**Background**

Operators of machining and packing halls want a floor-mounted six-axis robot arm that moves parts between machines, conveyors and pallets too far apart for a smaller robot. They run it in two shifts and pay for repairs and lost hours themselves. The maker is a machine-building shop that works with outside foundries. It has no gear-tooth grinder and no furnace for heat-treating large parts.

**Goals**

- Reach 2.6 m from the turning axis to the wrist centre.
- Carry 25 kg, gripper included, with its centre of mass up to 100 mm in front of the tool face and 50 mm to the side.
- Serve the full circle round the base. Half a turn at full reach and load takes 2.5 s at most.
- Bring air and gripper signals up to the elbow. A 20 mm bundle of gripper lines must pass through the middle of the last axis.
- Let a fitter change any motor without taking the arm apart, and free one axis at a time when the power is off.
- Sell at about €35,000 without the cabinet, at 200 arms a year.

**Constraints**

- Mass up to 700 kg, for the halls' forklifts.
- With the arm upright, nothing behind the turning axis may swing wider than 750 mm from it.
- Protection to IP 54, against dust and splashed coolant.
- A separate cabinet holds the six servo drives: 400 V three-phase, and 24 V for controls.
- Tool face to ISO 9409-1-63-4-M6. Air at 6 bar in 3/8 inch hose.
- The arm bolts to a flat steel plate in the floor.
- Every axis must hold still without power.
- If one of the three main axes runs into its end at full speed and load, the arm must stay in one piece. Stop parts may be renewed afterwards.

# The design

## What 25 kg at 2.6 m asks

The worst static case is the arm stretched level with the load 100 mm ahead of the tool face. With the link masses estimated, J2 (shoulder) must hold about 3,055 N·m and J3 (elbow) about 1,135. J5 (wrist bend) holds 25 × 9.81 × 0.42 = 103 N·m plus about 20 for the wrist itself. The worst dynamic case is J1 (turning) reaching its end at full speed, with about 2.2 kJ to stop.

## Decisions

**1. Link lengths.** J2 sits 310 mm ahead of J1, the lower arm is 1,040 mm, and the wrist centre lies 1,230 mm ahead of J3 and 230 mm above it. Stretched, that is 310 + 1,040 + 1,251 = 2,601 mm. J3 must rise 79.4° for it and has 80°.

**2. Springs help the shoulder.** At 100°/s the 4.4 kW J2 motor gives 4,400 / 246 rad/s × 141 = 2,520 N·m before losses, too little alone.
- A counterweight on the lower arm's tail hangs below J2 when the arm is upright. J2 is 0.69 m above the floor, so the weight could lie about 0.6 m from it at most. To match the springs it would weigh 1,480 / (9.81 × 0.6) = 250 kg and take the arm past 700 kg.
- A gas spring is smaller but loses its charge, and the operator pays for refilling.
- Two nested steel springs pull on a 210 mm crank. Their can lies beside the turret, inside the swing limit. At 90° forward they give 7.4 kN × 0.199 m = 1,480 N·m. With the arm upright the rod points at J2 and gives no torque.

**3. One-sided joints.** A forked lower arm would need a second bearing at each joint and would enclose the motors. Here each reducer's own main bearings carry the overhang, and the J2 and J3 motors stand free on the far side.

**4. Iron up to the elbow, aluminium beyond.** The 25 kg elbow housing would weigh about 66 kg in iron with the same walls. Those 41 kg at 1.04 m or more add over 400 N·m to the 1,575 that the springs leave J2. The lower arm's mass lies nearer J2, so it stays in ductile iron, which is stiffer and suits the price.

**5. Drives.** Cycloidal reducers take J1 to J4. J5 and J6 use strain-wave units of 3.1 kg, where the J4 type weighs 14.6 kg.

| Axis | Static load, N·m | Motor × ratio, N·m | Drive rated / peak, N·m |
|---|---|---|---|
| J1 | none, axis vertical | 19 × 138 = 2,620 | 1,960 / 4,900 |
| J2 | 3,055, less 1,480 from springs | 28.4 × 141 = 4,000 | 3,100 / 7,800 |
| J3 | 1,135 | 15 × 121 = 1,815 | 1,200 / 3,000 |
| J4 | 125 | 3.2 × 72.4 = 232 | 170 / 500 |
| J5 | 125 | 2.4 × 100 = 240 | 130 / 390 |
| J6 | 12 | 2.4 × 75 = 180 | 60 / 180 |

At J2's peak each of the 24 M12 output screws carries 7,800 / 0.095 / 24 = 3.4 kN, against about 10 kN of friction. The lower arm sees an estimated 90 MPa at J1's peak, still to be tested. The reducers' tilting loads must be confirmed with their supplier.

**6. Wrist motors inside the forearm.** Motors behind the elbow would need nested shafts through J4 and would fill the bore that the leads use. Instead two equal 750 W motors lie across the forearm, each with a toothed belt in one cheek. J6 turns the corner through a 20:30 bevel pair. At 340°/s its 60 mm pinion turns at 4,250 rpm, or 13 m/s, so the pair is bought ground and runs in fluid grease.

**7. A J1 stop that allows a full circle.** A fixed block would take its own width out of the circle. A pin under the turret therefore swings a lever between two buffers. The 42 mm S355 pin is the fuse. Peak drive torque puts 4,900 / 0.26 = 18.8 kN on it along its path, and up to about 26 kN with the slant of the lever. It folds only at about 40 kN, so it stays practically straight. In a full-speed crash it bends: 2.2 kJ at about 50 kN is 44 mm of travel, and its slot allows 31°, or about 52 mm. A motor still pushing at peak torque would add 4,900 × 0.17 rad = 0.8 kJ and use up the slot. The drive's cut-out time must be worked out, and pin and slot enlarged if it is too long. J2 and J3 meet polyurethane dampers that straddle cast blocks, so the damper screws carry none of the blow.

**8. Leads through the axes.** The leads make a slack turn in the base and rise through J1. Each is free for at least 1.2 m, so half a turn twists it 150° a metre at most. A conduit carries the trunks through the lower arm to the elbow bracket, and wrist leads continue through J4. Slack loops at shoulder and elbow follow J2 and J3.

## Making, at 200 a year

- **Base, turret, lower arm:** ductile iron, sand cast, with main walls of 6 to 10 mm. Patterns are affordable at this volume, and permanent moulds are not. Cast faces have about 1.5° of draft, and most milled ones have 3 mm of stock.
- **Elbow housing, forearm, wrist housing, side covers:** A356, sand cast. The three housings arrive in temper T6, since the shop has no furnace.
- **Balancer can:** S355 tube and turned pieces, welded. The trunnion seats are bored afterwards, in line.
- **Shafts, bearing pins, guard tubes:** turned, with ground seats.
- **Plates, flat covers, brackets:** laser cut, and bent where needed.
- **Bought:** motors with brakes and encoders, reducers, all gears (the shop cannot grind teeth), bearings, belts, seals and sockets.
- **Balancer springs:** coiled from spring steel and shot peened.

## Assembly and service

1. Fit the guard tube, buffers and stop lever to the base.
2. Fit the J1 gearing and stop pin under the turret. Bolt the turret down, then add the J1 motor.
3. Bolt the J2 and J3 reducers to the lower arm, bolt that to the turret, and fit the J2 motor.
4. Close the balancer in a press: screw the eye tight on its rod, drill both together and drive in the lock pin, then fit the lid and tighten its screws until their hexagons break off. Pin the balancer to the arm with the arm upright. It still holds 2.1 kN there, so it must never be opened without the press. Ordinary lid screws and a bare thread at the eye would let hand tools free the springs. The smooth screw heads therefore lie sunk in the lid, and the hardened lock pin sits in a blind hole; worn springs thus cost the operator a whole balancer.
5. Fit the elbow housing with its J4 drive, then the J3 motor and the forearm.
6. Fit the wrist, its gearing, motors and belts. Close the covers and add the tool flange.
7. Fit the conduit clamps, elbow bracket and connector plate.
8. Grease, set the zero positions with gauge pins, and test the brakes.

## Check against the brief

- **Reach:** met, 2,601 mm.
- **Payload:** not shown yet; the reducers' tilting loads are to be confirmed. On estimated masses J2 has 1% in hand before the springs help, J3 about 6% and J5 about 4%. The links beyond J3 must be weighed, and lightened if they exceed the estimate.
- **Full circle:** met, ±180°.
- **Half turn in 2.5 s:** to be tested. 2.2 kJ at 2.1 rad/s means about 1,000 kg·m², so 4,900 N·m reaches speed in 0.43 s and the move takes 1.9 s. At full joint speed the J1, J2, J3 and wrist motors run above their rated speed, and J3 lifts the stretched arm on short-time torque.
- **Air and signals at the elbow:** met, by a union and a 17-contact socket on the elbow bracket.
- **Lines through the last axis:** met, 26 mm bore. The user lays them from the elbow onward. J4's lead grommet holds the motor leads in the middle of a 36 mm bore and leaves no 20 mm way, so it must be redrawn with them to one side. Whether the lines then fit beside the leads in J4, and follow J5 to ±120°, is to be tested.
- **Motor changes:** met. The link must be propped first, because its brake leaves with the motor. For the J4 motor the elbow bracket may have to be moved aside.
- **Freeing one axis:** met with the drives off, by six buttons on the base. They need the cabinet's 24 V, which a mains failure would cut, so the cabinet's specification includes a 24 V battery for the button circuit, behind the key switch. At the 2 A that a button is rated for, half an hour takes 1 Ah; the battery holds 2 Ah when new and is tested every month. A link that can sink must first hang from a crane or forklift, which can also lift it off anyone caught beneath.
- **Holding without power:** to be tested. Every motor has a brake, but its torque is still to be specified: J2 needs over 1,760 / 141 = 12.5 N·m, with the lower arm about 50° forward, where the springs help less, and J3 over 1,135 / 121 = 9.4.
- **Mass:** the links add up to about 600 kg, as the specification says. That is under 700; to be weighed.
- **Rear swing:** met, about 630 mm of the 750 allowed, at the balancer's rear.
- **IP 54:** to be tested, and only with the base bolted down, since its underside is open.
- **400 V supply, air hose, floor plate:** met, except that the hose is 3/8 inch outside. The buyer must be asked whether the bore is meant, which would need larger hose and unions. The foot takes eight M20 bolts.
- **Tool face:** met. Bolt circle, pin hole, 40 mm bore and 80 mm rim follow the standard. The flange is 155 mm wide, and a flat one would leave tools only the bore to centre in, so its face is turned back 7 mm round the rim. That adds no length, and J5 keeps the estimated 5 N·m it has in hand. The flange's own screw heads lie 1 mm behind the tool face and leave room for a tool's collar up to 125 mm wide.
- **Two-shift running:** no life is worked out yet. Spring fatigue and the lives of reducers, bearings and belts must be calculated for the buyer's duty cycle.
- **Run-in at full speed:** to be tested, after the blows on the J2 and J3 dampers and cast blocks are calculated. Pin or damper is then renewed, and the base's stop tower, pin socket and J3 stop roots are inspected for local yielding.
- **Price:** not costed, which must be done before release. Sand castings, the iron lower arm and one motor type for both wrist axes serve it.

Two more points stay open. J6 turns slightly with J5, which the controller must correct. The heavy places of the castings may hide shrinkage, so the first ones are cut open or X-rayed, and the feeders changed if they do.

design.py (build123d, millimetres) builds the pieces and their assembly, and ends with product, the parts list, where each made piece names the folder of its shop programs. Its other words: bodies: what moves as one, the first standing still; joins: how the copies of a body hold; joints: a tree, each at 0 in the pose drawn; stops: copies that meet at the end of a range; loops: pins that close a linkage; couples: gears, screws, belts and cables; followers: pushed along until they touch; springs: their two ends; cables: drawn only; order: each copy with the way it comes from, and how far; show: about six seconds of the product at work; stands: false if it is held, hung or bolted down; mounted: what a wall, door or bench holds; pushed: stays until it is moved on; yearly: how many are made in a year; spec: the ratings, loads, sizes and flows of such a product; drives: what moves each axis; tools: tool points with their payload. Part 1 of 5:

FILE: design.py
"""Six-axis handling robot with a spring balancer: 2.6 m reach, 25 kg payload."""

import functools
import math
from typing import NamedTuple

from build123d import *


X, Y, Z = Vector(1, 0, 0), Vector(0, 1, 0), Vector(0, 0, 1)
ON_FACE = (Align.CENTER, Align.CENTER, Align.MIN)


class Holes(NamedTuple):
    """Equal holes in a face. kind: through, flat (a counterbore), reamed, blind (and reamed), way (blind, as drilled), tapped or tapped through."""
    face: Plane
    spots: list
    d: float
    depth: float
    kind: str = "through"
    fine: float = 0

    @property
    def pitch(self):
        return self.fine or PITCH[self.d]


class Seat(NamedTuple):
    """A machined bore with a lead-in; without depth, a spot face."""
    face: Plane
    d: float
    depth: float = 0
    lead: float = 0.8


class Motor(NamedTuple):
    """A servo motor. ends: where flange, stator, brake and encoder end behind the mounting face."""
    name: str
    frame: float
    pilot: float
    circle: float
    screw: int
    shaft: float
    shaft_length: float
    ends: tuple
    plug: float
    grams: int


class Reducer(NamedTuple):
    """A reducer, measured from its output face. Bolt circles are (diameter, count, thread)."""
    name: str
    output_d: float
    body_d: float
    flange_d: float
    flange: tuple
    case_end: float
    length: float
    bore: float
    case_bolts: tuple
    output_bolts: tuple
    grams: int
    output_ring: float = 0  # bore of the O-ring in the output face
    bolt_seat: float = 0  # through-bolt type: where the output bolts' heads bear; its case is tapped
    bolt_gap: float = 0  # degrees left free between two output bolts


class Socket(NamedTuple):
    """A rectangular socket on the connector plate."""
    spot: tuple
    cutout: tuple
    screws: list
    contacts: tuple


def face(x, y, z, normal, along=None):
    return Plane((x, y, z), x_dir=along or (Y if abs(normal.X) > 0.9 else X), z_dir=normal)


def side(y):
    """The side view's plane at y, looking at the viewer."""
    return face(0, y, 0, -Y)


def polar(r, angle, about=(0, 0)):
    return about[0] + r * math.cos(math.radians(angle)), about[1] + r * math.sin(math.radians(angle))


def ring(d, count, gap=0):
    return [polar(d / 2, gap / 2 + (k + 0.5) * (360 - gap) / count) for k in range(count)]


def corners(length, width):
    return [(i * length / 2, j * width / 2) for i, j in ((1, 1), (-1, 1), (-1, -1), (1, -1))]


def pair(pitch):
    return [(-pitch / 2, 0), (pitch / 2, 0)]


def oblong(x0, x1, y0, y1, r):
    return [(x0 + r, y0 + r, r), (x1 - r, y0 + r, r), (x1 - r, y1 - r, r), (x0 + r, y1 - r, r)]


def centred(size, r, at=(0, 0)):
    return oblong(at[0] - size[0] / 2, at[0] + size[0] / 2, at[1] - size[1] / 2, at[1] + size[1] / 2, r)


def bolt_circle(on, bolts, depth, kind="through", gap=0):
    d, count, thread = bolts
    return Holes(on, ring(d, count, gap), CLEARANCE[thread] if kind == "through" else thread, depth, kind)


def stop_seat(r, angle, about, y, normal):
    """A plane on a link's side whose x runs along the circle round a joint."""
    x, z = polar(r, angle, about)
    return face(x, y, z, normal, Z.rotate(Axis.Y, -angle))


def bush(bore, d, length):
    """The outline of a plain bush for a seat of diameter d; its bore closes to size as it is pressed in."""
    return [(bore + 0.02, 0, 0.5), (d + PRESS, 0, 0.5), (d + PRESS, length, 0.5), (bore + 0.02, length, 0.5)]


def ends(outline):
    return min(p[1] for p in outline), max(p[1] for p in outline)


def rim(outline):
    """Where a turned outline has its largest diameter."""
    return ends([p for p in outline if p[0] == max(q[0] for q in outline)])


# ---------------------------------------------------------------- standards
CENTRE = [(0, 0)]
PITCH = {3: 0.5, 4: 0.7, 5: 0.8, 6: 1, 8: 1.25, 10: 1.5, 12: 1.75, 16: 2}
CLEARANCE = {3: 3.4, 4: 4.5, 5: 5.5, 6: 6.6, 8: 9, 10: 11, 12: 13.5, 16: 17.5, 20: 22}
CAP_HEAD = {3: (5.5, 2.5), 4: (7, 3), 5: (8.5, 4), 6: (10, 5), 8: (13, 6), 10: (16, 8), 12: (18, 10), 16: (24, 14)}  # ISO 4762: head, key
# DIN 6885 by shaft: width, height, depth in the shaft; the two thin hollow shafts take smaller keys
KEYS = {16: (5, 5, 3), 19: (6, 6, 3.5), 22: (6, 6, 3.5), 35: (10, 8, 5), 45: (4, 4, 2.5), 55: (6, 6, 3.5)}
FIT, PILOT_FIT = 0.04, 0.1  # off a close spigot, and off a bolted flange's pilot
TIGHT = 0.012  # k5 under a ball bearing's inner ring; its outer ring slides in H7
FLOAT = 1  # axial room for the outer rings of the J1 and J4 input bearings, whose shafts the reducers locate, and for the J4 gear case
PRESS = 0.05  # on pressed tubes and bushes
STOCK = 3  # on cast faces that are machined
DRAFT = 1.5
CORD, GROOVE_DEPTH, GROOVE_WIDTH = 2, 1.55, 2.7  # O-rings, squeezed 22%
GASKET_SHEET, GASKET_GAP, COVER_GASKET_SHEET, COVER_GAP = 2, 1.6, 1, 0.8  # flat gaskets, squeezed 20%
WASHER = {6: 1.6, 8: 1.6, 10: 2}  # thickness, ISO 7089

# ---------------------------------------------------------------- axes
J2_AHEAD, J2_HEIGHT = 310, 690
ARM_LENGTH = 1040
J4_RISE = 230
FOREARM_LENGTH = 1230
TOOL_LENGTH = 320
SHOULDER = Pos(J2_AHEAD, 0, J2_HEIGHT)
ELBOW = SHOULDER * Pos(0, 0, ARM_LENGTH)
WRIST = ELBOW * Pos(FOREARM_LENGTH, 0, J4_RISE)
# Zeroing: in the pose as drawn, a gauge pin passes through a reamed hole of one link into a blind one of the next
ZERO_PIN, WRIST_ZERO_PIN = 8, 5
J1_ZERO_ANGLE = 78.75
J1_ZERO, J2_ZERO, J3_ZERO, J4_ZERO, J5_ZERO, J6_ZERO = polar(225, J1_ZERO_ANGLE), (-188, -59), (100, -146), (102, -102), (42, 78), (0, -96)

# ---------------------------------------------------------------- drives
SWING_MOTOR = Motor("AC servo motor 180 frame 400 V 3 kW 19 Nm, 24 V brake, absolute encoder, thermal protector", 180, 114.3, 200, 12, 35, 79, (18, 185, 265, 310), 34, 19500)
MAIN_MOTOR = Motor("AC servo motor 180 frame 400 V 4.4 kW 28.4 Nm, 24 V brake, absolute encoder, thermal protector", 180, 114.3, 200, 12, 35, 79, (18, 205, 285, 330), 34, 23000)
ELBOW_MOTOR = Motor("AC servo motor 130 frame 400 V 2.3 kW 15 Nm, 24 V brake, absolute encoder, thermal protector", 130, 110, 145, 8, 22, 55, (12, 200, 245, 280), 28, 12500)
ROLL_MOTOR = Motor("AC servo motor 100 frame 400 V 1 kW 3.2 Nm, 24 V brake, absolute encoder, thermal protector", 100, 95, 115, 6, 19, 45, (10, 105, 197, 235), 20, 5500)
WRIST_MOTOR = Motor("AC servo motor 80 frame 400 V 750 W 2.4 Nm, 24 V brake, absolute encoder, thermal protector", 80, 70, 90, 5, 19, 35, (10, 95, 132, 160), 14, 3000)
J1_REDUCER = Reducer("hollow cycloidal reducer RV-200C 34.86:1 with main bearings", 260, 285, 345, (72, 102), 107, 107, 100, (318, 16, 12), (200, 9, 16), 55600, 150)
J2_REDUCER = Reducer("cycloidal reducer RV-320E 141:1 with main bearings", 245, 284, 325, (28, 58), 76, 100, 56, (304, 16, 12), (190, 24, 12), 44300, 220, 90)
J3_REDUCER = Reducer("cycloidal reducer RV-125N 121:1 with main bearings", 160, 186, 221, (21, 41), 58, 80, 40, (205, 12, 10), (128, 20, 10), 13900, 150, 74, 8)
J4_REDUCER = Reducer("hollow cycloidal reducer RV-50C 32.54:1 with main bearings", 148, 182, 222, (22, 42), 60, 68, 62, (204, 8, 10), (96, 12, 10), 14600, 68)
J5_REDUCER = Reducer("strain wave reducer size 32 100:1 with input shaft and crossed-roller bearing", 90, 118, 142, (50, 58), 58, 46, 34, (132, 8, 5), (52, 8, 8), 3100, 68)
J6_REDUCER = Reducer("hollow strain wave reducer size 32 50:1 with crossed-roller bearing", 100, 118, 142, (42, 50), 66, 54, 60, (132, 8, 5), (80, 8, 6), 3100, 63)
RATIOS = {"J1": 34.86, "J2": 141, "J3": 121, "J4": 32.54, "J5": 100, "J6": 50}
J1_MODULE, J1_PINION_TEETH, J1_GEAR_TEETH = 2.5, 25, 99
J4_MODULE, J4_PINION_TEETH, J4_GEAR_TEETH = 2, 31, 69
BEVEL_MODULE, BEVEL_PINION_TEETH, BEVEL_GEAR_TEETH, BEVEL_FACE = 3, 20, 30, 15
# The bevel pair runs at up to 13 m/s, so it is a ground spiral set in a bath of fluid grease (NLGI 00). A shim behind each hub, chosen from 0.2 to 0.8, sets contact and backlash
BEVEL_SPIRAL, BEVEL_SHIM, PINION_SHOULDER, GEAR_SHOULDER, GEAR_KEY_AT = 35, 0.5, 64, 56, 111
PULLEY_TEETH, PULLEY_D, BELT_CENTRES, BELT_WIDTH = 32, 49.8, 335, 15  # HTD 5M
BACKLASH = 0.1
MOTOR_O_RING, PILOT_O_RING, CAP_O_RING, PILOT_LENGTH = 116, 90, 74, 3
J1_BEARING, J4_BEARING, J5_BEARING, SHAFT_BEARING = (90, 115, 13), (50, 72, 12), (90, 115, 13), (20, 42, 12)
DRIVE_D, BEVEL_BORE = 55, 45  # keyed and pressed: the J4 drive tube at both ends, and the bevel gear on the J6 input
# Turned outlines are (diameter, height[, chamfer]).
J1_INPUT = [(76, 2), (99.94, 2), (99.94, 108), (132, 108), (132, 122), (80 - FIT, 122), (80 - FIT, 126), (76, 126)]
J2_INPUT = [(0, 4), (55.94, 4), (55.94, 112), (35, 112, 0.5), (35, 52), (0, 52)]
J3_INPUT = [(0, 4), (39.94, 4), (39.94, 88), (22, 88, 0.5), (22, 50), (0, 50)]
J4_INPUT = [(44, 2), (61.94, 2), (61.94, 69), (70, 69), (70, 94), (DRIVE_D, 94, 0.5), (DRIVE_D, 71.5), (44, 71.5)]
J5_INPUT = [(0, 4), (33.94, 4), (33.94, 46), (19, 46), (19, 81, 0.5), (0, 81)]
J6_INPUT = [(36, 2), (59.94, 2), (59.94, 54), (45, 54), (45, 86), (50, 86), (50, 90), (BEVEL_BORE + 0.02, 90), (BEVEL_BORE + 0.02, 122, 0.5), (36, 122)]
J1_GEAR_BOLTS = (114, 6, 8)
J1_INPUT_HOLES = bolt_circle(face(0, 0, 122, Z), J1_GEAR_BOLTS, 14, "tapped through")
PULLEY_SCREW, BEVEL_PINION_SCREW, BEVEL_GEAR_SCREW = (
    Holes(face(-r, 0, z, -X), CENTRE, 6, wall, "tapped through") for r, z, wall in ((25, 14, 16), (18, 56, 11), (32, 47, 10)))
J1_MOTOR_ANGLE = 105
J1_MOTOR_AT = polar(J1_MODULE * (J1_PINION_TEETH + J1_GEAR_TEETH) / 2, J1_MOTOR_ANGLE)
J1_MOTOR_WAY = Vector(*polar(1, J1_MOTOR_ANGLE))
J4_MOTOR_Z = J4_RISE + J4_MODULE * (J4_PINION_TEETH + J4_GEAR_TEETH) / 2

# ---------------------------------------------------------------- balancer
BALANCER_Y = -235
TRUNNION_X, TRUNNION_Z = -300, 615
CRANK = 210
BALANCER_TILT = math.degrees(math.atan2(J2_HEIGHT - TRUNNION_Z, J2_AHEAD - TRUNNION_X))  # the rod points at J2
PIN_X, PIN_Z = polar(CRANK, 180 + BALANCER_TILT)
EYE_AT = math.hypot(J2_HEIGHT - TRUNNION_Z, J2_AHEAD - TRUNNION_X) - CRANK
ROD_WAY = X.rotate(Axis.Y, -BALANCER_TILT)
BALANCER = face(TRUNNION_X, BALANCER_Y, TRUNNION_Z, ROD_WAY).location
CAN_D, CAN_WALL, CAN_REAR, CAN_FRONT = 280, 3, -186, 318
CAN_SPIGOT = CAN_D - 2 * CAN_WALL - 0.4
BOSS_D, BOSS_FACE, BOSS_SEAT = 60, 148, 19
PIN_D, SWIVEL_D, SWIVEL_WIDTH, BALL_D, BALL_WIDTH = 25, 42, 16, 35.5, 20  # ISO 12240-1 spherical plain bearing GE 25
SWIVEL_SEAT = SWIVEL_D - 0.03
EYE_R, EYE_WIDTH, EYE_SHANK = 34, 40, 60
ROD_D, ROD_BORE, ROD_LENGTH, ROD_THREAD, ROD_PITCH = 40, 20, 470, 30, 1.5
PISTON_AT = EYE_AT - EYE_SHANK - ROD_LENGTH
OUTER_SPRING = dict(wire=16, outer=216, active_coils=6, free_length=550, fitted_length=CAN_FRONT - 3 - (PISTON_AT - 10))
INNER_SPRING = dict(wire=12, outer=152, active_coils=9, free_length=540, fitted_length=CAN_FRONT - 7 - (PISTON_AT - 5))
LID_BOLTS, TRUNNION_BOLTS, PIN_BOLTS = (254, 8, 6), (96, 10, 6), (68, 8, 6)
CAP_THICKNESS = 8
CAN_HEAD = [(48, 6, 1), (CAN_D, 6, 2), (CAN_D, 0), (CAN_SPIGOT, 0), (CAN_SPIGOT, -3, 1), (182, -3), (182, -7, 1), (126, -7), (126, -11, 1), (48, -11, 1)]
CAN_RING = [(236, 0, 1), (CAN_SPIGOT, 0, 1), (CAN_SPIGOT, 14, 1), (236, 14, 1)]
CAN_LID = [(11, 3), (235.8, 3, 1), (235.8, 0), (CAN_D, 0), (CAN_D, -13, 2), (232, -13), (80, -22), (18, -22), (18, -11), (11, -11)]
PISTON = [(ROD_THREAD, 0), (126, 0, 1), (126, -5), (182, -5, 1), (182, -10), (224, -10, 1), (224, -22, 1), (ROD_THREAD, -22)]
ROD = [(ROD_BORE, -34), (ROD_THREAD, -34, 1.2), (ROD_THREAD, 0), (ROD_D - 0.06, 0, 1), (ROD_D - 0.06, ROD_LENGTH, 1), (ROD_THREAD, ROD_LENGTH),
       (ROD_THREAD, ROD_LENGTH + 26, 1.2), (ROD_BORE, ROD_LENGTH + 26)]
RELIEF_D, RELIEF_WIDTH = 27.6, 3
WIPER = (ROD_D, 50, 5)
# The bush's bore closes to size as it is pressed in
ROD_BUSH = [(WIPER[1], 16, 0.5), (64, 16, 1), (64, 0), (48.08, 0), (48.08, -30, 1), (ROD_D + 0.06, -30, 1), (ROD_D + 0.06, 11), (WIPER[1], 11)]
GREASE_GROOVE, NIPPLE_HOLE = (43, 3.5, 7.5), Holes(face(0, 32, 5.5, Y), CENTRE, 6, 12.5, "tapped through")
GUIDE_ROD = [(0, 0), (ROD_BORE - 1, 0, 0.5), (ROD_BORE - 1, 350, 2), (0, 350)]
TRUNNION_BOSS = [(SWIVEL_SEAT, 0, 0.5), (BOSS_D - 0.2, 0, 1), (BOSS_D - 0.2, -26, 1), (37, -26), (37, -BOSS_SEAT), (SWIVEL_SEAT, -BOSS_SEAT)]
TRUNNION_PIN = [(0, CAP_THICKNESS), (114, CAP_THICKNESS, 1.5), (114, 0), (40 - PILOT_FIT, 0), (40 - PILOT_FIT, -26.8, 0.8), (PIN_D - 0.02, -26.8), (PIN_D - 0.02, -49, 1), (0, -49)]
ROD_PIN = [(0, CAP_THICKNESS), (86, CAP_THICKNESS, 1.5), (86, 0), (PIN_D - 0.02, 0), (PIN_D - 0.02, -150, 1), (0, -150)]
ROD_PIN_RECESS = Seat(face(0, 0, CAP_THICKNESS, Z), 32, 4, 0)
ROD_PIN_HOLES = bolt_circle(face(0, 0, CAP_THICKNESS, Z), PIN_BOLTS, CAP_THICKNESS)
TRUNNION_HOLES = [bolt_circle(face(0, 0, CAP_THICKNESS, Z), TRUNNION_BOLTS, CAP_THICKNESS), Holes(face(0, 0, CAP_THICKNESS, Z), pair(24) + [(0, 12)], 6, 10, "tapped")]
CAN_HOLES = [Seat(face(side * CAN_D / 2, 0, 0, X * side), BOSS_D, 9, 0) for side in (1, -1)]
RING_HOLES = bolt_circle(face(0, 0, 0, -Z), LID_BOLTS, 14, "tapped through")
LID_HOLES = [bolt_circle(face(0, 0, -13, -Z), LID_BOLTS, 13), Holes(face(0, 0, -13, -Z), ring(*LID_BOLTS[:2]), 11, 4, "flat")]
GUIDE_THREAD = Holes(face(0, 0, 0, -Z), CENTRE, 10, 20, "tapped")
EYE_OUTLINE = [(0, 0, EYE_R), (-20, 4 - EYE_SHANK, 4), (20, 4 - EYE_SHANK, 4)]
EYE_BORE = Seat(face(0, 0, EYE_WIDTH / 2, Z), SWIVEL_SEAT, (EYE_WIDTH + SWIVEL_WIDTH) / 2, 0.5)
EYE_SHOULDER = EYE_BORE._replace(d=37, depth=EYE_WIDTH, lead=0)
EYE_THREAD = Holes(face(0, -EYE_SHANK, 0, -Y), CENTRE, ROD_THREAD, 29, "tapped", ROD_PITCH)
# A hardened pin locks the eye on its rod for good. Both are drilled together, and the hole ends blind in the rod's far wall
EYE_PIN, EYE_PIN_AT = (6, 30), 18  # diameter and length; distance from the shank's end
EYE_PIN_HOLE = Holes(face(0, EYE_PIN_AT - EYE_SHANK, EYE_WIDTH / 2, Z), CENTRE, EYE_PIN[0], (EYE_WIDTH - ROD_THREAD) / 2, "reamed")
ROD_LOCK_HOLE = Holes(face(ROD_THREAD / 2, 0, ROD_LENGTH + EYE_PIN_AT, X), CENTRE, EYE_PIN[0], 26.5, "blind")

# ---------------------------------------------------------------- conduit clamps
CONDUIT_D, SLIDE_D = 34, 42
SADDLE_SHEET, SADDLE_WIDTH, SADDLE_LENGTH, SADDLE_PITCH, SADDLE_BEND = 1.5, 16, 78, 62, 2
BLOCK_SIZE, SADDLE_SPACING = (80, 60, 25), 29
CLAMP_SPOTS = corners(SADDLE_PITCH, SADDLE_SPACING)
BLOCK_HOLES = Holes(face(0, 0, BLOCK_SIZE[2], Z), CLAMP_SPOTS, CLEARANCE[6], BLOCK_SIZE[2])
BLOCK_TAIL = 25  # the lower arm's two blocks are longer, with two screws of their own
TAIL_HOLES = BLOCK_HOLES._replace(spots=[(x, 43) for x, _ in pair(SADDLE_PITCH)])
SADDLE_HOLES = Holes(face(0, 0, SADDLE_SHEET, Z), pair(SADDLE_PITCH), CLEARANCE[6], SADDLE_SHEET)
BUFFER_D, BUFFER_LENGTH, BUFFER_GRIP = 36, 24, 13
# The dampers of J2 and J3 straddle a cast abutment: each pad is squeezed against its milled flank, and the screws carry none of the blow
ABUTMENT, ABUTMENT_STOCK = (36, 44, 21), 2  # along the blow, across it, high
DAMPER, DAMPER_SPOTS, DAMPER_GRIP = [(x, y, BUFFER_D / 2) for x, y in pair(56)], pair(20), 3
HARNESS_CLAMP_SIZE, HARNESS_D, HARNESS_GRIP = (86, 30, 66), 54, 60  # DIN 3015-1, size 6
# The leads that rise through J1: diameter, and place in the clamp's insert and in the turret's gland
J1_LEADS = {"J1 power": (11, 0, 17), "J1 encoder": (6, 5, -17), "J2 power": (12, 14, 9), "J2 encoder": (6, 17, -6),
            "power trunk": (14, -14, 9), "signal trunk": (10, -17, -5), "tool signals": (8, -8, -16), "air": (9.5, 0, -2)}
FLANGE_FITTING_LENGTH = 50
# From the clamp the leads make a slack turn round the drum, on a tray, and rise on the axis: each is free for over 1.2 m, so J1 twists it less than 150 degrees a metre
HARNESS_AT, HARNESS_HEADING = polar(165, 210), -48
HARNESS_LOOP = [(175, 255, 105), (180, 300, 65), (180, 345, 40), (180, 30, 35), (185, 90, 35), (160, 115, 35), (65, 155, 50)]  # radius, angle, height
TRAY_D, TRAY_SHEET, TRAY_Z = 476, 1.5, 10

# ---------------------------------------------------------------- base
BASE_TOP, BASE_DECK, J1_OUTPUT_Z, DECK_UNDERSIDE = 288, 196, 190, 170
BASE_DRUM = [(0, -STOCK), (500, -STOCK), (446, 200), (442, 203), (437, BASE_TOP, 3), (0, BASE_TOP)]
BASE_ROOM = [(0, -10), (486, -10), (436, 176, 8), (300, 176), (280, DECK_UNDERSIDE - STOCK), (60, DECK_UNDERSIDE - STOCK),
             (60, BASE_DECK + STOCK), (284, BASE_DECK + STOCK), (300, 188), (427, 188, 8), (424, 300), (0, 300)]
WINDOW_COUNT, WINDOW_SIZE, WINDOW_Z = 16, (58, 25), 251
DRAIN_Z, DRUM_BOSS_ANGLE = 193.5, 213.75
# Grease passes down through the J1 reducer into a ring sump inside the output's O-ring, and leaves by a way drilled between two bolts
SUMP, SUMP_DEPTH, SUMP_HOLE_R, J1_DRAIN_R = (86, 142), 3, 64, 230
J1_DRAIN = face(*polar(J1_DRAIN_R, J1_MOTOR_ANGLE), (DECK_UNDERSIDE + J1_OUTPUT_Z) / 2, J1_MOTOR_WAY, Z)
FOOT_HEIGHT, FOOT_FRONT, FOOT_REAR, FOOT_SIDE, FOOT_INNER = 32, 266, -296, 262, 112
BOX_REAR, BOX_FRONT, BOX_HALF, BOX_TOP = -390, -290, 150, 195
PLATE_Z, PLATE_SIZE, PLATE_SHEET, OPENING = 98, (280, 170), 4, (240, 132)
# The turret's pin swings the stop lever against one buffer or the other, so J1 stops just past half a turn each way.
# A harder blow lays the lever on an iron cheek straight behind the pin, so that its pivot takes a quarter of the force at most
LEVER_X, LEVER_Z, LEVER_SHEET, LEVER_SWING, TOWER_TOP = -330, 254, 15, 36, 274
LEVER_LENGTH, LEVER_R, PIVOT_D, PIVOT_SUNK = 87, 16, 16, 4
LEVER_OVERRUN, BUFFER_ARM = 5, 28  # degrees that a buffer gives, and where it meets the lever
LEVER_VEE = [(0, 0, LEVER_R + 1), *((*polar(76, way * (LEVER_SWING + LEVER_OVERRUN)), LEVER_R) for way in (-1, 1))]
J1_BUFFER_SPOTS = [polar(LEVER_R + BUFFER_D / 2, way * (LEVER_SWING + 90), polar(BUFFER_ARM, way * LEVER_SWING)) for way in (-1, 1)]
LEVER_FLOOR = face(LEVER_X, 0, LEVER_Z, Z)
FLOOR_SPOTS = corners(456, 456) + corners(324, 456)
BASE_SEATS = dict(deck=Seat(face(0, 0, BASE_DECK, Z), 296), pilot=Seat(face(0, 0, BASE_DECK, Z), J1_REDUCER.output_d, BASE_DECK - J1_OUTPUT_Z),
                  tube=Seat(face(0, 0, J1_OUTPUT_Z, Z), 68, 24, 0.4), lever=Seat(face(LEVER_X, 0, TOWER_TOP, Z), 40, TOWER_TOP - LEVER_Z, 0),
                  pivot=Seat(LEVER_FLOOR, PIVOT_D, PIVOT_SUNK, 0), underside=Seat(face(0, 0, DECK_UNDERSIDE, -Z), 236))
BASE_HOLES = dict(
    tooling=Holes(face(0, 0, 188, Z), corners(260, 260), 8, 13, "tapped through"),
    front_drain=Holes(face(224, 0, DRAIN_Z, X), CENTRE, 10, 19),  # the gutter round the reducer drains outward
    far_drain=Holes(face(0, 224, DRAIN_Z, Y), CENTRE, 10, 19),
    boss=Holes(face(*polar(231, DRUM_BOSS_ANGLE), 260, Vector(polar(1, DRUM_BOSS_ANGLE)), Z), CENTRE, 8, 19, "tapped through", 1),  # a spare, dry port, plugged
    zero=Holes(face(*J1_ZERO, BASE_TOP, Z), CENTRE, ZERO_PIN, 14, "blind"),
    earth=Holes(face(-330, 60, 48, -X), pair(24), 5, 12, "tapped"),
    pockets=Holes(BASE_SEATS["lever"].face, J1_BUFFER_SPOTS, BUFFER_D + 0.2, BUFFER_LENGTH, "flat"),
    buffers=Holes(BASE_SEATS["lever"].face.offset(-BUFFER_LENGTH), J1_BUFFER_SPOTS, 10, 18, "tapped through"),
    floor=Holes(face(0, 0, FOOT_HEIGHT, Z), FLOOR_SPOTS, CLEARANCE[20], FOOT_HEIGHT),
    washers=Holes(face(0, 0, FOOT_HEIGHT, Z), FLOOR_SPOTS, 42, 2, "flat"),
    dowels=Holes(face(236, 0, FOOT_HEIGHT, Z, Y), pair(340), 16, FOOT_HEIGHT, "reamed"),
    output=bolt_circle(face(0, 0, J1_OUTPUT_Z, Z, J1_MOTOR_WAY), J1_REDUCER.output_bolts, J1_OUTPUT_Z - DECK_UNDERSIDE),
    pivot=Holes(LEVER_FLOOR.offset(-PIVOT_SUNK), CENTRE, 12, 18, "tapped through"),
    harness=Holes(face(*HARNESS_AT, 154, -Z, Y.rotate(Axis.Z, HARNESS_HEADING)), pair(66), 6, 13, "tapped"),
    tray=bolt_circle(face(0, 0, TRAY_Z, -Z), (460, 4, 5), 12, "tapped"),
    grease_port=Holes(J1_DRAIN, CENTRE, 14, 13, "tapped", 1.5),
    grease_way=Holes(J1_DRAIN, CENTRE, 12, J1_DRAIN_R - SUMP_HOLE_R, "way"),
    sump=Holes(face(*polar(SUMP_HOLE_R, J1_MOTOR_ANGLE), J1_OUTPUT_Z - SUMP_DEPTH, Z), CENTRE, 10, 8, "way"),
    plate=Holes(face(BOX_REAR, 0, PLATE_Z, -X), corners(260, 150) + corners(90, 150), 6, 14, "tapped through"))
# The connector plate is laid out as seen from behind
POWER, SIGNAL = Socket((-100, 0), (35, 112), corners(32, 130), (4, 11)), Socket((-26, 0), (35, 65), corners(32, 83), (6, 7))  # bulkhead housings, sizes 24B and 10B
USER_SPOT, AIR_SPOT, EARTH_SPOT, SOCKET_DEPTH, FITTING_DEPTH = (20, 40), (20, -40), (20, 0), 18, 16
LUG_LENGTH, LUG_RISE = 15, 3
BUTTON_SPOTS = [(48.5 + 11 * k, 50 - 24 * (k % 2)) for k in range(6)]
BOARD_PLUG, BUTTON_PLUG_Y, BOARD_CORNER = (-34, 0), -27, 3
BOARD_AT, BOARD_SIZE, BOARD_THICKNESS, BOARD_SPOTS, SPACER_LENGTH = (76, -29), (80, 66), 1.6, corners(71, 57), 20
HOLDERS = [(26, 10), (26, -10)]  # the plus pins of two Keystone 2460, for one AA cell each
HOLDER_SPOTS = [(x - u, y + v) for x, y in HOLDERS for u, v in ((2.75, -6), (49.25, 6))]
CELL_WINDOW, CELL_LID_SIZE, CELL_LID_SPOTS = (62, 44), (84, 70), corners(48, 58)
PLATE_FACE = face(0, 0, PLATE_SHEET, Z)
PLATE_TAPS = {name: Holes(PLATE_FACE, spots, d, PLATE_SHEET, "tapped through", fine) for name, spots, d, fine in (
    ("sockets", [(s.spot[0] + u, s.spot[1] + v) for s in (POWER, SIGNAL) for u, v in s.screws], 4, 0), ("boards", [(BOARD_AT[0] + u, BOARD_AT[1] + v) for u, v in BOARD_SPOTS], 3, 0),
    ("cell lid", [(BOARD_AT[0] + u, BOARD_AT[1] + v) for u, v in CELL_LID_SPOTS], 4, 0),
    ("earth", [EARTH_SPOT], 5, 0), ("user", [USER_SPOT], 20, 1), ("air", [AIR_SPOT], 16, 1), ("buttons", BUTTON_SPOTS, 12, 1))}
LEVER_OUTLINE = [(0, 0, LEVER_R), (LEVER_LENGTH, 0, LEVER_R)]
LEVER_BORE = Holes(face(0, 0, LEVER_SHEET, Z), CENTRE, PIVOT_D, LEVER_SHEET, "reamed")
# The pin is the fuse. It hangs free for 100 mm, in a slot that lets it bend 31 degrees along its path but not off it.
# At 42 to 55 kN it takes up the 2.2 kJ of full speed, reach and load within that bend
STOP_PIN_X, STOP_PIN_D, STOP_PIN_LENGTH, STOP_PIN_SUNK, STOP_SOCKET_Z = 260, 42, 194, 55, 370
STOP_PIN = [(0, 0), (STOP_PIN_D, 0, 1), (STOP_PIN_D, -STOP_PIN_LENGTH, 2), (0, -STOP_PIN_LENGTH)]
STOP_PIN_GROOVE = (38, -16, -9)  # for its set screw
STOP_SLOT_WIDTH, STOP_BEND = 46, 31
J1_TUBE = [(62, -19, 1), (68 + PRESS, -19, 0.5), (68 + PRESS, 0), (69.9, 0), (69.9, 195, 1), (62, 195, 1)]

# ---------------------------------------------------------------- turret
TURRET_Z = J1_OUTPUT_Z + J1_REDUCER.flange[1]
TURRET_TOP, J1_MOTOR_Z, J1_GEAR_Z, J1_BEARING_Z, J1_SEAL_Z, NOSE_Z, SKIRT_Z = 370, 392, 312, 347, 363, 295, 293
OUTPUT_Y = -149  # the J2 and J3 output faces
J2_CASE_Y, J2_MOTOR_Y = OUTPUT_Y + J2_REDUCER.flange[1], -15
UPRIGHT_NEAR, UPRIGHT_FAR, IRON_WALL, J2_RING = J2_CASE_Y + STOCK, 30, 7, 36
EAR_THICKNESS, EAR_FACE = 10, 174  # EAR_FACE: from the balancer's axis to the caps
GUIDE_RING = (70, 75, 9.7)  # ISO 10766; steadies the guard tube next to its seal
GLAND_D, GLAND_BORE, GLAND_SHEET, GLAND_SEAT, GLAND_DEPTH = 108, 62, 3, 84, 3.2  # closes the J1 bore and grips the leads
CABLE_SEAL = [(0, -GLAND_DEPTH), (GLAND_SEAT - 3, -GLAND_DEPTH), (GLAND_SEAT - 3, 0.8), (GLAND_BORE + 1, 0.8), (GLAND_BORE + 1, 12, 1), (0, 12)]
CHAFE_SCREW = [(30, 88)]
TURRET_DECK = [(0, TURRET_Z - STOCK), (352, TURRET_Z - STOCK), (356, SKIRT_Z), (434, SKIRT_Z), (436, 357), (500, 361, 2), (499, TURRET_TOP, 3), (0, TURRET_TOP)]
TURRET_APRON = [(420, 296), (502, 296, 3), (497, 386, 10), (440, 386), (400, 366), (420, 366)]
GEAR_ROOM = [(0, 275), (276, 275), (276, 322), (320, 328), (320, 359, 8), (150, 359), (140, J1_BEARING_Z - STOCK), (66, J1_BEARING_Z - STOCK), (66, 402), (0, 402)]
SKIRT_ROOM = [(347, 280), (420, 280), (420, 361, 6), (349, 361, 6)]
# Side outlines are circles (x, z, radius), joined by tangents; a negative radius is hollow.
UPRIGHT = [(105, 372, 25), (256, 371, 24), (130, 600, 283), (J2_AHEAD, J2_HEIGHT, 178), (130, 640, 102)]
EAR = [(TRUNNION_X, TRUNNION_Z, 66), (-420, 385, -175), (-222, 358, 20), (40, 378, 40)]
INNER_EAR = [*EAR[:3], (76, 374, 10), (76, 400, 10), (-40, 500, -90)]  # runs into the upright as a low rib
SHELF = [(-236, 342), (62, 342), (62, 372), (55, 372), (52, 349), (-84, 349), (-90, 357), (-92, 414), (-100, 423), (-248, 444)]
SHELF_ROOM = [(-220, 359, 10), (-108, 359, 10), (-109, 407, 10), (-229, 424, 10)]  # the shelf is a closed box round the conduit
# Gussets spread the upright's foot to the J1 ring, and keels carry its walls and the shelf on under the deck
GUSSETS = [(84, [(-172, 364), (172, 364), (172, 378), (24, 500), (-82, 470), (-172, 378)]), (205, [(10, 364), (110, 364), (110, 390), (10, 470)])]
GUSSET_LEAN, RIB = 11, 12
KEELS = [[(128, -84, 7), (236, -84, 7)], [(160, 26, 7), (250, 26, 7)], [(160, -28, 7), (250, -28, 7)], [(-206, -65, 6), (-154, -65, 6)], [(-4, -212, 4), (-4, -168, 4)]]
CONDUIT_SLOT, CONDUIT_Z, BREAKOUT_X = (-163, 116, 48), 390, -196
FORK_PAD_X, FORK_PAD_Y, FORK_PAD_Z = 112, 262, 311
J2_STOP = stop_seat(208, 273.5, (J2_AHEAD, J2_HEIGHT), -116, -Y)
STOP_WEB = [(-44, 0, 4), (80, 0, 4)]  # ties the J2 abutment to the upright's far wall
NOSE_REAR, NOSE_FRONT, NOSE = 226, 294, [(NOSE_Z, 81), (380, 36)]  # height, half width
STOP_BOSS_D = 74
STOP_BOSS = [(0, -6), (STOP_BOSS_D, -6, 5), (STOP_BOSS_D, STOP_PIN_SUNK + 8, 9), (0, STOP_PIN_SUNK + 8)]
TURRET_CLAMP = face(-4, BALANCER_Y - EAR_FACE - 1, 402, -Y, Z.rotate(Axis.Y, -12))
TURRET_SEATS = dict(
    j1_face=Seat(face(0, 0, TURRET_Z, -Z), 360), j1_pilot=Seat(face(0, 0, TURRET_Z, -Z), J1_REDUCER.body_d, 7, 0.5),
    bearing_face=Seat(face(0, 0, J1_BEARING_Z, -Z), 150), bearing=Seat(face(0, 0, J1_BEARING_Z, -Z), J1_BEARING[1], J1_BEARING[2] + FLOAT),
    relief=Seat(face(0, 0, J1_BEARING_Z + J1_BEARING[2] + FLOAT, -Z), 107, 3 - FLOAT, 0),
    seal=Seat(face(0, 0, J1_SEAL_Z, -Z), 90, 10), guide=Seat(face(0, 0, J1_SEAL_Z + 10, -Z), GUIDE_RING[1], 10, 0.5), tube=Seat(face(0, 0, J1_SEAL_Z + 20, -Z), 72, 13, 0),
    gland_face=Seat(face(0, 0, J1_MOTOR_Z, Z), 114), gland=Seat(face(0, 0, J1_MOTOR_Z, Z), GLAND_SEAT, GLAND_DEPTH, 0),
    j1_motor_face=Seat(face(*J1_MOTOR_AT, J1_MOTOR_Z, Z), 146), j1_motor=Seat(face(*J1_MOTOR_AT, J1_MOTOR_Z, Z), MAIN_MOTOR.pilot, 5, 0.5),
    j2_face=Seat(face(J2_AHEAD, J2_CASE_Y, J2_HEIGHT, -Y), 340), j2_pilot=Seat(face(J2_AHEAD, J2_CASE_Y, J2_HEIGHT, -Y), J2_REDUCER.body_d, 20, 0.5),
    j2_motor_face=Seat(face(J2_AHEAD, J2_MOTOR_Y, J2_HEIGHT, Y), 276), j2_motor=Seat(face(J2_AHEAD, J2_MOTOR_Y, J2_HEIGHT, Y), MAIN_MOTOR.pilot, 19, 0.5),
    near_face=Seat(face(TRUNNION_X, BALANCER_Y - EAR_FACE, TRUNNION_Z, -Y), 116), near=Seat(face(TRUNNION_X, BALANCER_Y - EAR_FACE, TRUNNION_Z, -Y), 40, 25),
    far_face=Seat(face(TRUNNION_X, BALANCER_Y + EAR_FACE, TRUNNION_Z, Y), 116), far=Seat(face(TRUNNION_X, BALANCER_Y + EAR_FACE, TRUNNION_Z, Y), 40, 25))
TURRET_HOLES = dict(
    j1_grease=Holes(face(0, 0, TURRET_TOP + 4, Z), [(112, 66), (0, -120)], 8, 16, "tapped through", 1),
    tooling=Holes(face(0, UPRIGHT_NEAR, 0, -Y), [(84, 650), (235, 455), (170, 420)], 9, UPRIGHT_FAR - UPRIGHT_NEAR),
    drains=Holes(face(0, 0, TURRET_TOP, Z), [polar(192, 160), polar(192, 315)], 8, 10),
    j1_case=Holes(face(0, 0, TURRET_Z, -Z, J1_MOTOR_WAY), ring(*J1_REDUCER.case_bolts[:2])[1:-1], 12, 23, "tapped"),  # none under the pinion
    j1_motor=bolt_circle(TURRET_SEATS["j1_motor"].face, (MAIN_MOTOR.circle, 4, MAIN_MOTOR.screw), 20, "tapped"),
    j2_case=bolt_circle(face(J2_AHEAD, J2_CASE_Y + J2_RING, J2_HEIGHT, Y), J2_REDUCER.case_bolts, J2_RING),
    j2_heads=Holes(face(J2_AHEAD, J2_CASE_Y + J2_RING + STOCK, J2_HEIGHT, Y), ring(*J2_REDUCER.case_bolts[:2]), 22, STOCK, "flat"),
    gland=bolt_circle(TURRET_SEATS["gland"].face, (96, 3, 5), 11, "tapped"),
    shelf_drain=Holes(face(-160, -330, SHELF[0][1], -Z), CENTRE, 10, IRON_WALL),
    j1_zero=Holes(face(*J1_ZERO, SKIRT_Z, -Z), CENTRE, ZERO_PIN, 20, "reamed"),
    j2_zero=Holes(face(J2_AHEAD, -114, J2_HEIGHT, -Y), [J2_ZERO], ZERO_PIN, 34, "reamed"),
    chafe=Holes(TURRET_CLAMP, CHAFE_SCREW, 5, 12, "tapped"),
    j2_motor=bolt_circle(TURRET_SEATS["j2_motor"].face, (MAIN_MOTOR.circle, 4, MAIN_MOTOR.screw), 20, "tapped"),
    j2_grease=Holes(face(J2_AHEAD, J2_MOTOR_Y, J2_HEIGHT, Y, Z), pair(232), 8, 18, "tapped through", 1),
    near_cap=bolt_circle(TURRET_SEATS["near"].face, TRUNNION_BOLTS, 14, "tapped"),
    far_cap=bolt_circle(TURRET_SEATS["far"].face, TRUNNION_BOLTS, 14, "tapped"),
    stop=Holes(face(STOP_PIN_X, 0, STOP_SOCKET_Z, -Z), CENTRE, STOP_PIN_D + 0.25, STOP_PIN_SUNK, "flat"),
    stop_screw=Holes(face(STOP_PIN_X, STOP_BOSS_D / 2, STOP_SOCKET_Z + STOP_PIN_SUNK + sum(STOP_PIN_GROOVE[1:]) / 2, Y), CENTRE, 6, 17, "tapped through"),
    damper=Holes(J2_STOP.offset(ABUTMENT[2]), DAMPER_SPOTS, 5, 11, "tapped"),
    clamp=Holes(TURRET_CLAMP, CLAMP_SPOTS, 6, EAR_THICKNESS, "tapped through"),
    breakout=Holes(face(BREAKOUT_X, BALANCER_Y + EAR_FACE + 1, CONDUIT_Z + 12, Y), pair(60), 6, EAR_THICKNESS, "tapped through"),
    near_pads=Holes(face(0, -FORK_PAD_Y, FORK_PAD_Z, -Y), corners(2 * FORK_PAD_X, 42), 12, 18, "tapped"),
    far_pads=Holes(face(0, FORK_PAD_Y, FORK_PAD_Z, Y), corners(2 * FORK_PAD_X, 42), 12, 18, "tapped"))
J1_STAND = [[(x, y, 16) for x, y in TURRET_HOLES["j1_motor"].spots[k::2]] for k in range(2)]  # two crossed bars under the J1 motor
# The spur pairs of J1 and J4 run at 9 m/s. They come with their reducers as input gear sets, case hardened and then ground on the flanks
J1_GEAR_TIP, J1_PINION_TIP = (J1_MODULE * (teeth + 2) for teeth in (J1_GEAR_TEETH, J1_PINION_TEETH))
J1_GEAR = [(80, 0, 0.5), (132, 0), (132, 4), (J1_GEAR_TIP, 4), (J1_GEAR_TIP, 24), (96, 24), (96, 35), (90 + TIGHT, 35), (90 + TIGHT, 48, 1), (80, 48, 0.5)]
J1_GEAR_HOLES = [bolt_circle(face(0, 0, 24, Z), J1_GEAR_BOLTS, 24), Holes(face(0, 0, 24, Z), ring(180, 12), 25, 20)]
J1_PINION = [(SWING_MOTOR.shaft, 0, 0.5), (J1_PINION_TIP, 0), (J1_PINION_TIP, 26), (54, 26), (54, 52, 1), (SWING_MOTOR.shaft, 52, 0.5)]
J1_PINION_SCREW = Holes(face(-27, 0, 41, -X), CENTRE, 6, 10, "tapped through")
CHAFE_PLATE, CHAFE_SHEET = [(-36, -26, 4), (36, -26, 4), (36, 96, 4), (8, 96, 4), (-2, 36, -6), (-36, 26, 4)], 2

# ---------------------------------------------------------------- lower arm, from J2
ARM_INNER, ARM_PARTING, ARM_OUTER, ARM_WALL, ARM_ROUND = -147, -165, -325, 6, 34
ARM_OUTLINE = [(0, 0, 177), (-210, 215, 442), (-566, 290, 800), (948, 880, -800), (0, ARM_LENGTH, 158), (88, 975, 260), (-955, 450, -900),
               (-297, 290, -240), (PIN_X, PIN_Z, 56), (-205, -125, -40)]
ARM_SLOPE = (760, 1210, 105)  # the outer face falls from here to there by so much
ELBOW_RECESS = [(0, 1034, 128), (10, 908, 70)]
SHOULDER_FLOOR, ELBOW_FLOOR = -183, -178
RIM_WINDOW_D, RIM_WINDOW_Y = 28, -204  # low in the wall of the elbow recess, whose rim runs on unbroken
HOOD_ARCH = [(-172, -64), (-10, 4), (215, -2)]
HOOD_COVE = 70  # the side walls run out into the shoulder floor on this radius
BULKHEAD_Z, ARM_WEB, CONDUIT_WAY = 16, 10, oblong(-22, 68, -272, -196, 30)  # closes the box over the J2 hub
ROOT_WEB = [(-92, BULKHEAD_Z + 5, 4), (-54, 262, 4)]  # carries the rear wall down to the hub
ARM_PADS, PAD_SIZE, PAD_Y = [(59, 123), (24, 764)], (56, 29), -333
FORK_GAP, FORK_SLOT = 48, [(PIN_X + 4, PIN_Z + 46, 42), (PIN_X, PIN_Z, 64), (-170, -110, 40), (PIN_X, PIN_Z, 64)]
STOP_LUGS, STOP_LUG_RADII, STOP_LUG_Y = [(19.5, (0, 34)), (202.5, (-34, 0))], (172, 220), -120  # meet the J2 damper 3.5 degrees past the range
ARM_CLAMPS = [face(15, SHOULDER_FLOOR, -61, -Y), face(12, ELBOW_FLOOR, 934, -Y)]
ARM_BLOCKS = [face(*clamp.origin, -Y, X * way) for clamp, way in zip(ARM_CLAMPS, (1, -1))]  # their tails point into the arm
# Grease passes through the J2 and J3 reducers, between a plug in the motor's wall and one on the planet room; a slanted way joins that of J3 to its room
J2_PORT, J3_PORT_R, PORT_SUNK, J3_WAY_Y, J3_WAY_SLOPE, J3_WAY_LENGTH = (-54, -42), 108, 1, -164, 8, 65
J3_WAY_OUT = (-X).rotate(Axis.Z, -J3_WAY_SLOPE)
ARM_PORTS = dict(j2=face(J2_PORT[0], SHOULDER_FLOOR, J2_PORT[1], -Y), j3=face(J3_PORT_R, ELBOW_FLOOR, ARM_LENGTH, -Y))
J3_STOP = stop_seat(176, 271.75, (0, ARM_LENGTH), ARM_INNER + 2, Y)
ARM_SEATS = dict(
    j2_face=Seat(face(0, OUTPUT_Y + 4, 0, Y), 270), j2=Seat(face(0, OUTPUT_Y + 4, 0, Y), J2_REDUCER.output_d, 4),
    j3_face=Seat(face(0, OUTPUT_Y + 4, ARM_LENGTH, Y), 200), j3=Seat(face(0, OUTPUT_Y + 4, ARM_LENGTH, Y), J3_REDUCER.output_d, 4),
    pin=Seat(face(PIN_X, ARM_OUTER - 2, PIN_Z, -Y), 88))
ARM_HOLES = dict(
    pads=Holes(face(0, PAD_Y, 0, -Y), [(x + step, z) for x, z in ARM_PADS for step in (-40, 0, 40)], 8, 16, "tapped through"),
    inner_pads=Holes(face(0, ARM_INNER + 6, 0, Y), [(x + step, -z) for x, z in ARM_PADS[1:] for step in (-40, 0, 40)], 8, 14, "tapped through"),
    tooling=Holes(face(0, SHOULDER_FLOOR, 0, -Y), [polar(149, 270)], 7, 12),
    j2=bolt_circle(face(0, OUTPUT_Y, 0, Y), J2_REDUCER.output_bolts, 23, "tapped"),
    j3=bolt_circle(face(0, OUTPUT_Y, ARM_LENGTH, Y), J3_REDUCER.output_bolts, 19, "tapped", J3_REDUCER.bolt_gap),
    **{f"{axis}_port_seat": Holes(port, CENTRE, 16, PORT_SUNK, "flat") for axis, port in ARM_PORTS.items()},
    j2_port=Holes(ARM_PORTS["j2"].offset(-PORT_SUNK), CENTRE, 8, 10, "tapped through", 1),
    j3_port=Holes(ARM_PORTS["j3"].offset(-PORT_SUNK), CENTRE, 8, 10, "tapped", 1),
    j3_well=Holes(ARM_PORTS["j3"].offset(-PORT_SUNK), CENTRE, 7, 17, "way"),
    j3_way=Holes(face(J3_PORT_R, J3_WAY_Y, ARM_LENGTH, J3_WAY_OUT, Z).offset(J3_WAY_LENGTH), CENTRE, 6, J3_WAY_LENGTH, "way"),
    j2_zero=Holes(face(J2_ZERO[0], STOP_LUG_Y, J2_ZERO[1], Y), CENTRE, ZERO_PIN, 14, "blind"),
    j3_zero=Holes(face(J3_ZERO[0], ARM_INNER, ARM_LENGTH + J3_ZERO[1], Y), CENTRE, ZERO_PIN, 14, "blind"),
    pin=Holes(ARM_SEATS["pin"].face, CENTRE, PIN_D, 181, "reamed"),
    cap=bolt_circle(ARM_SEATS["pin"].face, PIN_BOLTS, 14, "tapped"),
    shoulder_clamp=Holes(ARM_CLAMPS[0], CLAMP_SPOTS, 6, 11, "tapped"),
    elbow_clamp=Holes(ARM_CLAMPS[1], CLAMP_SPOTS, 6, 11, "tapped"),
    shoulder_block=Holes(ARM_BLOCKS[0], TAIL_HOLES.spots, 6, 12, "tapped"),
    elbow_block=Holes(ARM_BLOCKS[1], TAIL_HOLES.spots, 6, 12, "tapped"),
    damper=Holes(J3_STOP.offset(ABUTMENT[2]), DAMPER_SPOTS, 5, 11, "tapped"))

# ---------------------------------------------------------------- elbow housing, from J3
J3_CASE_Y, J3_MOTOR_Y = OUTPUT_Y + J3_REDUCER.flange[1], -42
DRUM_AT, DRUM_R, DRUM_HALF, LIGHT_WALL = (-8, 0, 10), 176, 105, 6
# Behind the lower arm's hub the two J3 stop blocks reach in to the reducer's seat, and a tapered pad inside the drum ties each to the seat's ring
FRONT_STOP, REAR_STOP = [(134, 2, 8), (184, 2, 8), (216, 42, 8), (134, 33, 8)], oblong(-192, -126, 14, 48, 6)

STOP_BACKINGS = [(oblong(98, 215, -14, 52, 16), 18), (oblong(-200, -98, 0, 60, 16), 28)]  # outline, depth
GEAR_WALL_X, J4_CASE_X, SEAM_X = 235, 544, 579
CAP_SPIGOT = 3
J4_SEAT_DEPTH = CAP_SPIGOT + J4_BEARING[2] + 2 * FLOAT
J4_OUTPUT_X = J4_CASE_X + J4_REDUCER.flange[1]
# The J4 gear case holds a litre of grease: a cast pocket for the spur pair, its lid, a pipe round the drive tube, and a dish behind the reducer
LID_X, LID_D, DISH_X, DISC_THICKNESS, PIPE_D, PIPE_WALL, PIPE_SUNK = 302, 150, 506, 9, 80, 3, 7
# The dish's lip stays clear of the reducer; a thick O-ring inside it, squeezed 20%, keeps the case against its shoulder
DISH_LIP = J4_OUTPUT_X - J4_REDUCER.case_end - FLOAT - DISH_X
THRUST_O_RING, THRUST_CORD, THRUST_GAP = 152, 5, 4
DISH_STEP = THRUST_O_RING + 2 * THRUST_CORD, DISH_LIP + FLOAT - THRUST_GAP
PIPE_X, PIPE_BORE, PIPE_SEAT = LID_X + DISC_THICKNESS - PIPE_SUNK, PIPE_D - 2 * PIPE_WALL, PIPE_D + 0.2
PIPE_LENGTH = DISH_X + PIPE_SUNK - PIPE_X
CASE_LID = [(PIPE_BORE, 0), (LID_D - PILOT_FIT, 0, 0.8), (LID_D - PILOT_FIT, DISC_THICKNESS, 0.5), (PIPE_SEAT, DISC_THICKNESS, 0.5), (PIPE_SEAT, PIPE_X - LID_X), (PIPE_BORE, PIPE_X - LID_X)]
CASE_DISH = [(PIPE_SEAT, 0, 0.5), (J4_REDUCER.body_d - PILOT_FIT, 0, 0.8), (J4_REDUCER.body_d - PILOT_FIT, DISC_THICKNESS, 0.5), (166, DISC_THICKNESS), (166, DISH_LIP), (DISH_STEP[0], DISH_LIP, 0.5),
             DISH_STEP, (150, DISH_STEP[1]), (150, DISC_THICKNESS), (PIPE_BORE, DISC_THICKNESS), (PIPE_BORE, PIPE_SUNK), (PIPE_SEAT, PIPE_SUNK)]
DISH_PORTS = [Holes(face(83 * way, 0, 12, X * way), CENTRE, 5, 8.5) for way in (1, -1)]  # lead spent grease round the dish to the vent
LID_GROOVE, DISH_GROOVE = ((d - 2 * GROOVE_DEPTH, (DISC_THICKNESS - GROOVE_WIDTH) / 2, (DISC_THICKNESS + GROOVE_WIDTH) / 2) for d in (LID_D, J4_REDUCER.body_d))
LID_O_RING, DISH_O_RING = LID_D - 2 * CORD, J4_REDUCER.body_d - 2 * CORD
GREASE_X, GREASE_WAY = 290, [(-94, 135, 7), (-48, 186, 7)]
# Sections of neck and barrel: x, half width, bottom, widest line, top, fullness below that line
NECK = [(-125, 62, 20, 90, 150, 2.6), (-78, 88, -30, 125, 222, 2.8), (-31, 98, -70, 160, 278, 3), (16, 101, -95, 190, 318, 3), (63, 102, -105, 212, 343, 3),
        (110, 104, -90, 225, 357, 3), (157, 109, -42, 230, 362, 3), (204, 116, 17, 230, 363, 2.9), (251, 123, 56, 230, 363, 2.7), (298, 128, 78, 230, 363, 2.5),
        (345, 131, 90, 230, 363, 2.3), (392, 133, 96, 230, 363, 2.1), (439, 133, 97, 230, 363, 2), (486, 133, 97, 230, 363, 2), (533, 133, 97, 230, 363, 2),
        (SEAM_X + STOCK, 133, 97, 230, 363, 2)]
STEP = [(-140, 156), (-48, 181), (-24, 215), (88, 240), (GEAR_WALL_X - STOCK, 278), (GEAR_WALL_X - STOCK, 400), (-140, 400)]
TROUGH_HALF, TROUGH_FLOOR = 86, 148
TROUGH = [(-160, TROUGH_HALF), (92, TROUGH_HALF), (GEAR_WALL_X - STOCK, 104)]
SIDE_BOSSES, TOP_BOSSES = face(305, -137, 228, -Y), face(372, 0, 376, Z)
TOOLING_WAY, TOOLING_SPOTS = Y.rotate(Axis.X, -40), pair(200)  # two fixture bolts pass the gear case
BRACKET_Y, BRACKET_SHEET, BRACKET_BEND = -110, 4, 4
BRACKET_SPOTS = [(60 + u, 208 + v) for u, v in corners(30, 38)]
BRACKET_OUTLINE = [(88, 174), (88, 246), (20, 256), (-4, 272), (-10, 292), (-85, 270), (-87, 264), (-67, 198), (10, 174)]
BRACKET_FLANGE = 58
BRACKET_EDGES = [(Vector(BRACKET_OUTLINE[k]), Vector(BRACKET_OUTLINE[k + 1])) for k in (4, 6)]  # bent over: the top and the rear
BRACKET_TOP, BRACKET_REAR = (Plane((a + b) / 2 - Z * (BRACKET_BEND + BRACKET_FLANGE / 2), x_dir=b - a, z_dir=(b - a).cross(Z)).offset(BRACKET_BEND + BRACKET_SHEET)
                             for a, b in BRACKET_EDGES)
BRACKET_HOLES = dict(saddles=Holes(BRACKET_TOP, CLAMP_SPOTS, CLEARANCE[6], BRACKET_SHEET), user=Holes(BRACKET_REAR, [(-15, -6)], 20, BRACKET_SHEET, "tapped through", 1),
                     air=Holes(BRACKET_REAR, [(16, -6)], 16, BRACKET_SHEET, "tapped through", 1),
                     earth=Holes(Plane.XY.offset(BRACKET_SHEET), [(2, 238)], 5, BRACKET_SHEET, "tapped through"))
ELBOW_SEATS = dict(
    j3_face=Seat(face(0, J3_CASE_Y, 0, -Y), 244), j3_pilot=Seat(face(0, J3_CASE_Y, 0, -Y), J3_REDUCER.body_d, 19, 0.5),
    j3_motor_face=Seat(face(0, J3_MOTOR_Y, 0, Y), 226), j3_motor=Seat(face(0, J3_MOTOR_Y, 0, Y), ELBOW_MOTOR.pilot, 17, 0.5),
    seam=Seat(face(SEAM_X, 0, J4_RISE, X), 276), j4_face=Seat(face(J4_CASE_X, 0, J4_RISE, X), 226), j4_pilot=Seat(face(J4_CASE_X, 0, J4_RISE, X), J4_REDUCER.body_d, 42, 0.5),
    lid=Seat(face(LID_X + 12, 0, J4_RISE, X), LID_D, 12, 0), gear_way=Seat(face(LID_X, 0, J4_RISE, X), 145, 5, 0),
    cap_face=Seat(face(GEAR_WALL_X, 0, J4_RISE, -X), 100), bearing=Seat(face(GEAR_WALL_X, 0, J4_RISE, -X), J4_BEARING[1], J4_SEAT_DEPTH),
    shoulder=Seat(face(GEAR_WALL_X + J4_SEAT_DEPTH, 0, J4_RISE, -X), 66, 4, 0),
    j4_motor_face=Seat(face(GEAR_WALL_X, 0, J4_MOTOR_Z, -X), 150), j4_motor=Seat(face(GEAR_WALL_X, 0, J4_MOTOR_Z, -X), ROLL_MOTOR.pilot, PILOT_LENGTH + GROOVE_DEPTH, 0.5))
ELBOW_HOLES = dict(
    near_bosses=Holes(SIDE_BOSSES, corners(78, 58), 8, 28, "tapped through"),
    far_bosses=Holes(face(SIDE_BOSSES.origin.X, -SIDE_BOSSES.origin.Y, SIDE_BOSSES.origin.Z, Y), corners(78, 58), 8, 28, "tapped through"),
    rear_tooling=Holes(face(GEAR_WALL_X - STOCK, 0, J4_RISE, -X, TOOLING_WAY), TOOLING_SPOTS, 8, 23, "tapped through"),
    front_tooling=Holes(face(J4_CASE_X + STOCK, 0, J4_RISE, X, TOOLING_WAY), TOOLING_SPOTS, 7, 45),
    j4_grease=Holes(face(GREASE_X, -121, GREASE_WAY[0][1], -Y), CENTRE, 8, 22, "tapped through", 1),
    j4_vent=Holes(face(DISH_X + 14, 136, J4_RISE, Y), CENTRE, 8, 10, "tapped", 1),
    j4_vent_way=Holes(face(DISH_X + 14, 136, J4_RISE, Y), CENTRE, 6, 46),
    j3_zero=Holes(side(-112), [J3_ZERO], ZERO_PIN, 32, "reamed"),
    j4_zero=Holes(face(SEAM_X - 1.5, 0, J4_RISE, X), [J4_ZERO], ZERO_PIN, 22, "reamed"),
    neck_pad=Holes(face(195, -112, 81, -Y, Z), pair(14), 4, 7, "tapped"),
    drum_bosses=Holes(side(-110), [(-112, 138), (-88, 153)], 4, 6, "tapped"),
    top_bosses=Holes(TOP_BOSSES, corners(78, 76), 8, 14, "tapped"),
    j3_case=bolt_circle(ELBOW_SEATS["j3_motor"].face, J3_REDUCER.case_bolts, J3_MOTOR_Y - J3_CASE_Y),
    j3_motor=bolt_circle(ELBOW_SEATS["j3_motor"].face, (ELBOW_MOTOR.circle, 4, ELBOW_MOTOR.screw), 13.5, "tapped"),
    j3_grease=Holes(ELBOW_SEATS["j3_motor"].face, pair(156), 8, 16, "tapped through", 1),
    j4_case=bolt_circle(ELBOW_SEATS["j4_pilot"].face, J4_REDUCER.case_bolts, 22, "tapped"),
    j4_motor=bolt_circle(ELBOW_SEATS["j4_motor"].face, (ROLL_MOTOR.circle, 4, ROLL_MOTOR.screw), 12, "tapped"),
    cap=bolt_circle(ELBOW_SEATS["bearing"].face, (87, 4, 5), 12, "tapped"),
    bracket=Holes(face(0, BRACKET_Y, 0, -Y), BRACKET_SPOTS, 6, 15, "tapped"))
J4_GEAR_TIP, J4_PINION_TIP = (J4_MODULE * (teeth + 2) for teeth in (J4_GEAR_TEETH, J4_PINION_TEETH))
J4_GEAR_X = 260
J4_GEAR = [(DRIVE_D, 0, 0.5), (J4_GEAR_TIP, 0), (J4_GEAR_TIP, 18), (72, 18), (72, 38, 1), (DRIVE_D, 38, 0.5)]
J4_PINION = [(ROLL_MOTOR.shaft, 0, 0.5), (J4_PINION_TIP, 0), (J4_PINION_TIP, 22), (40, 22), (40, 40, 1), (ROLL_MOTOR.shaft, 40, 0.5)]
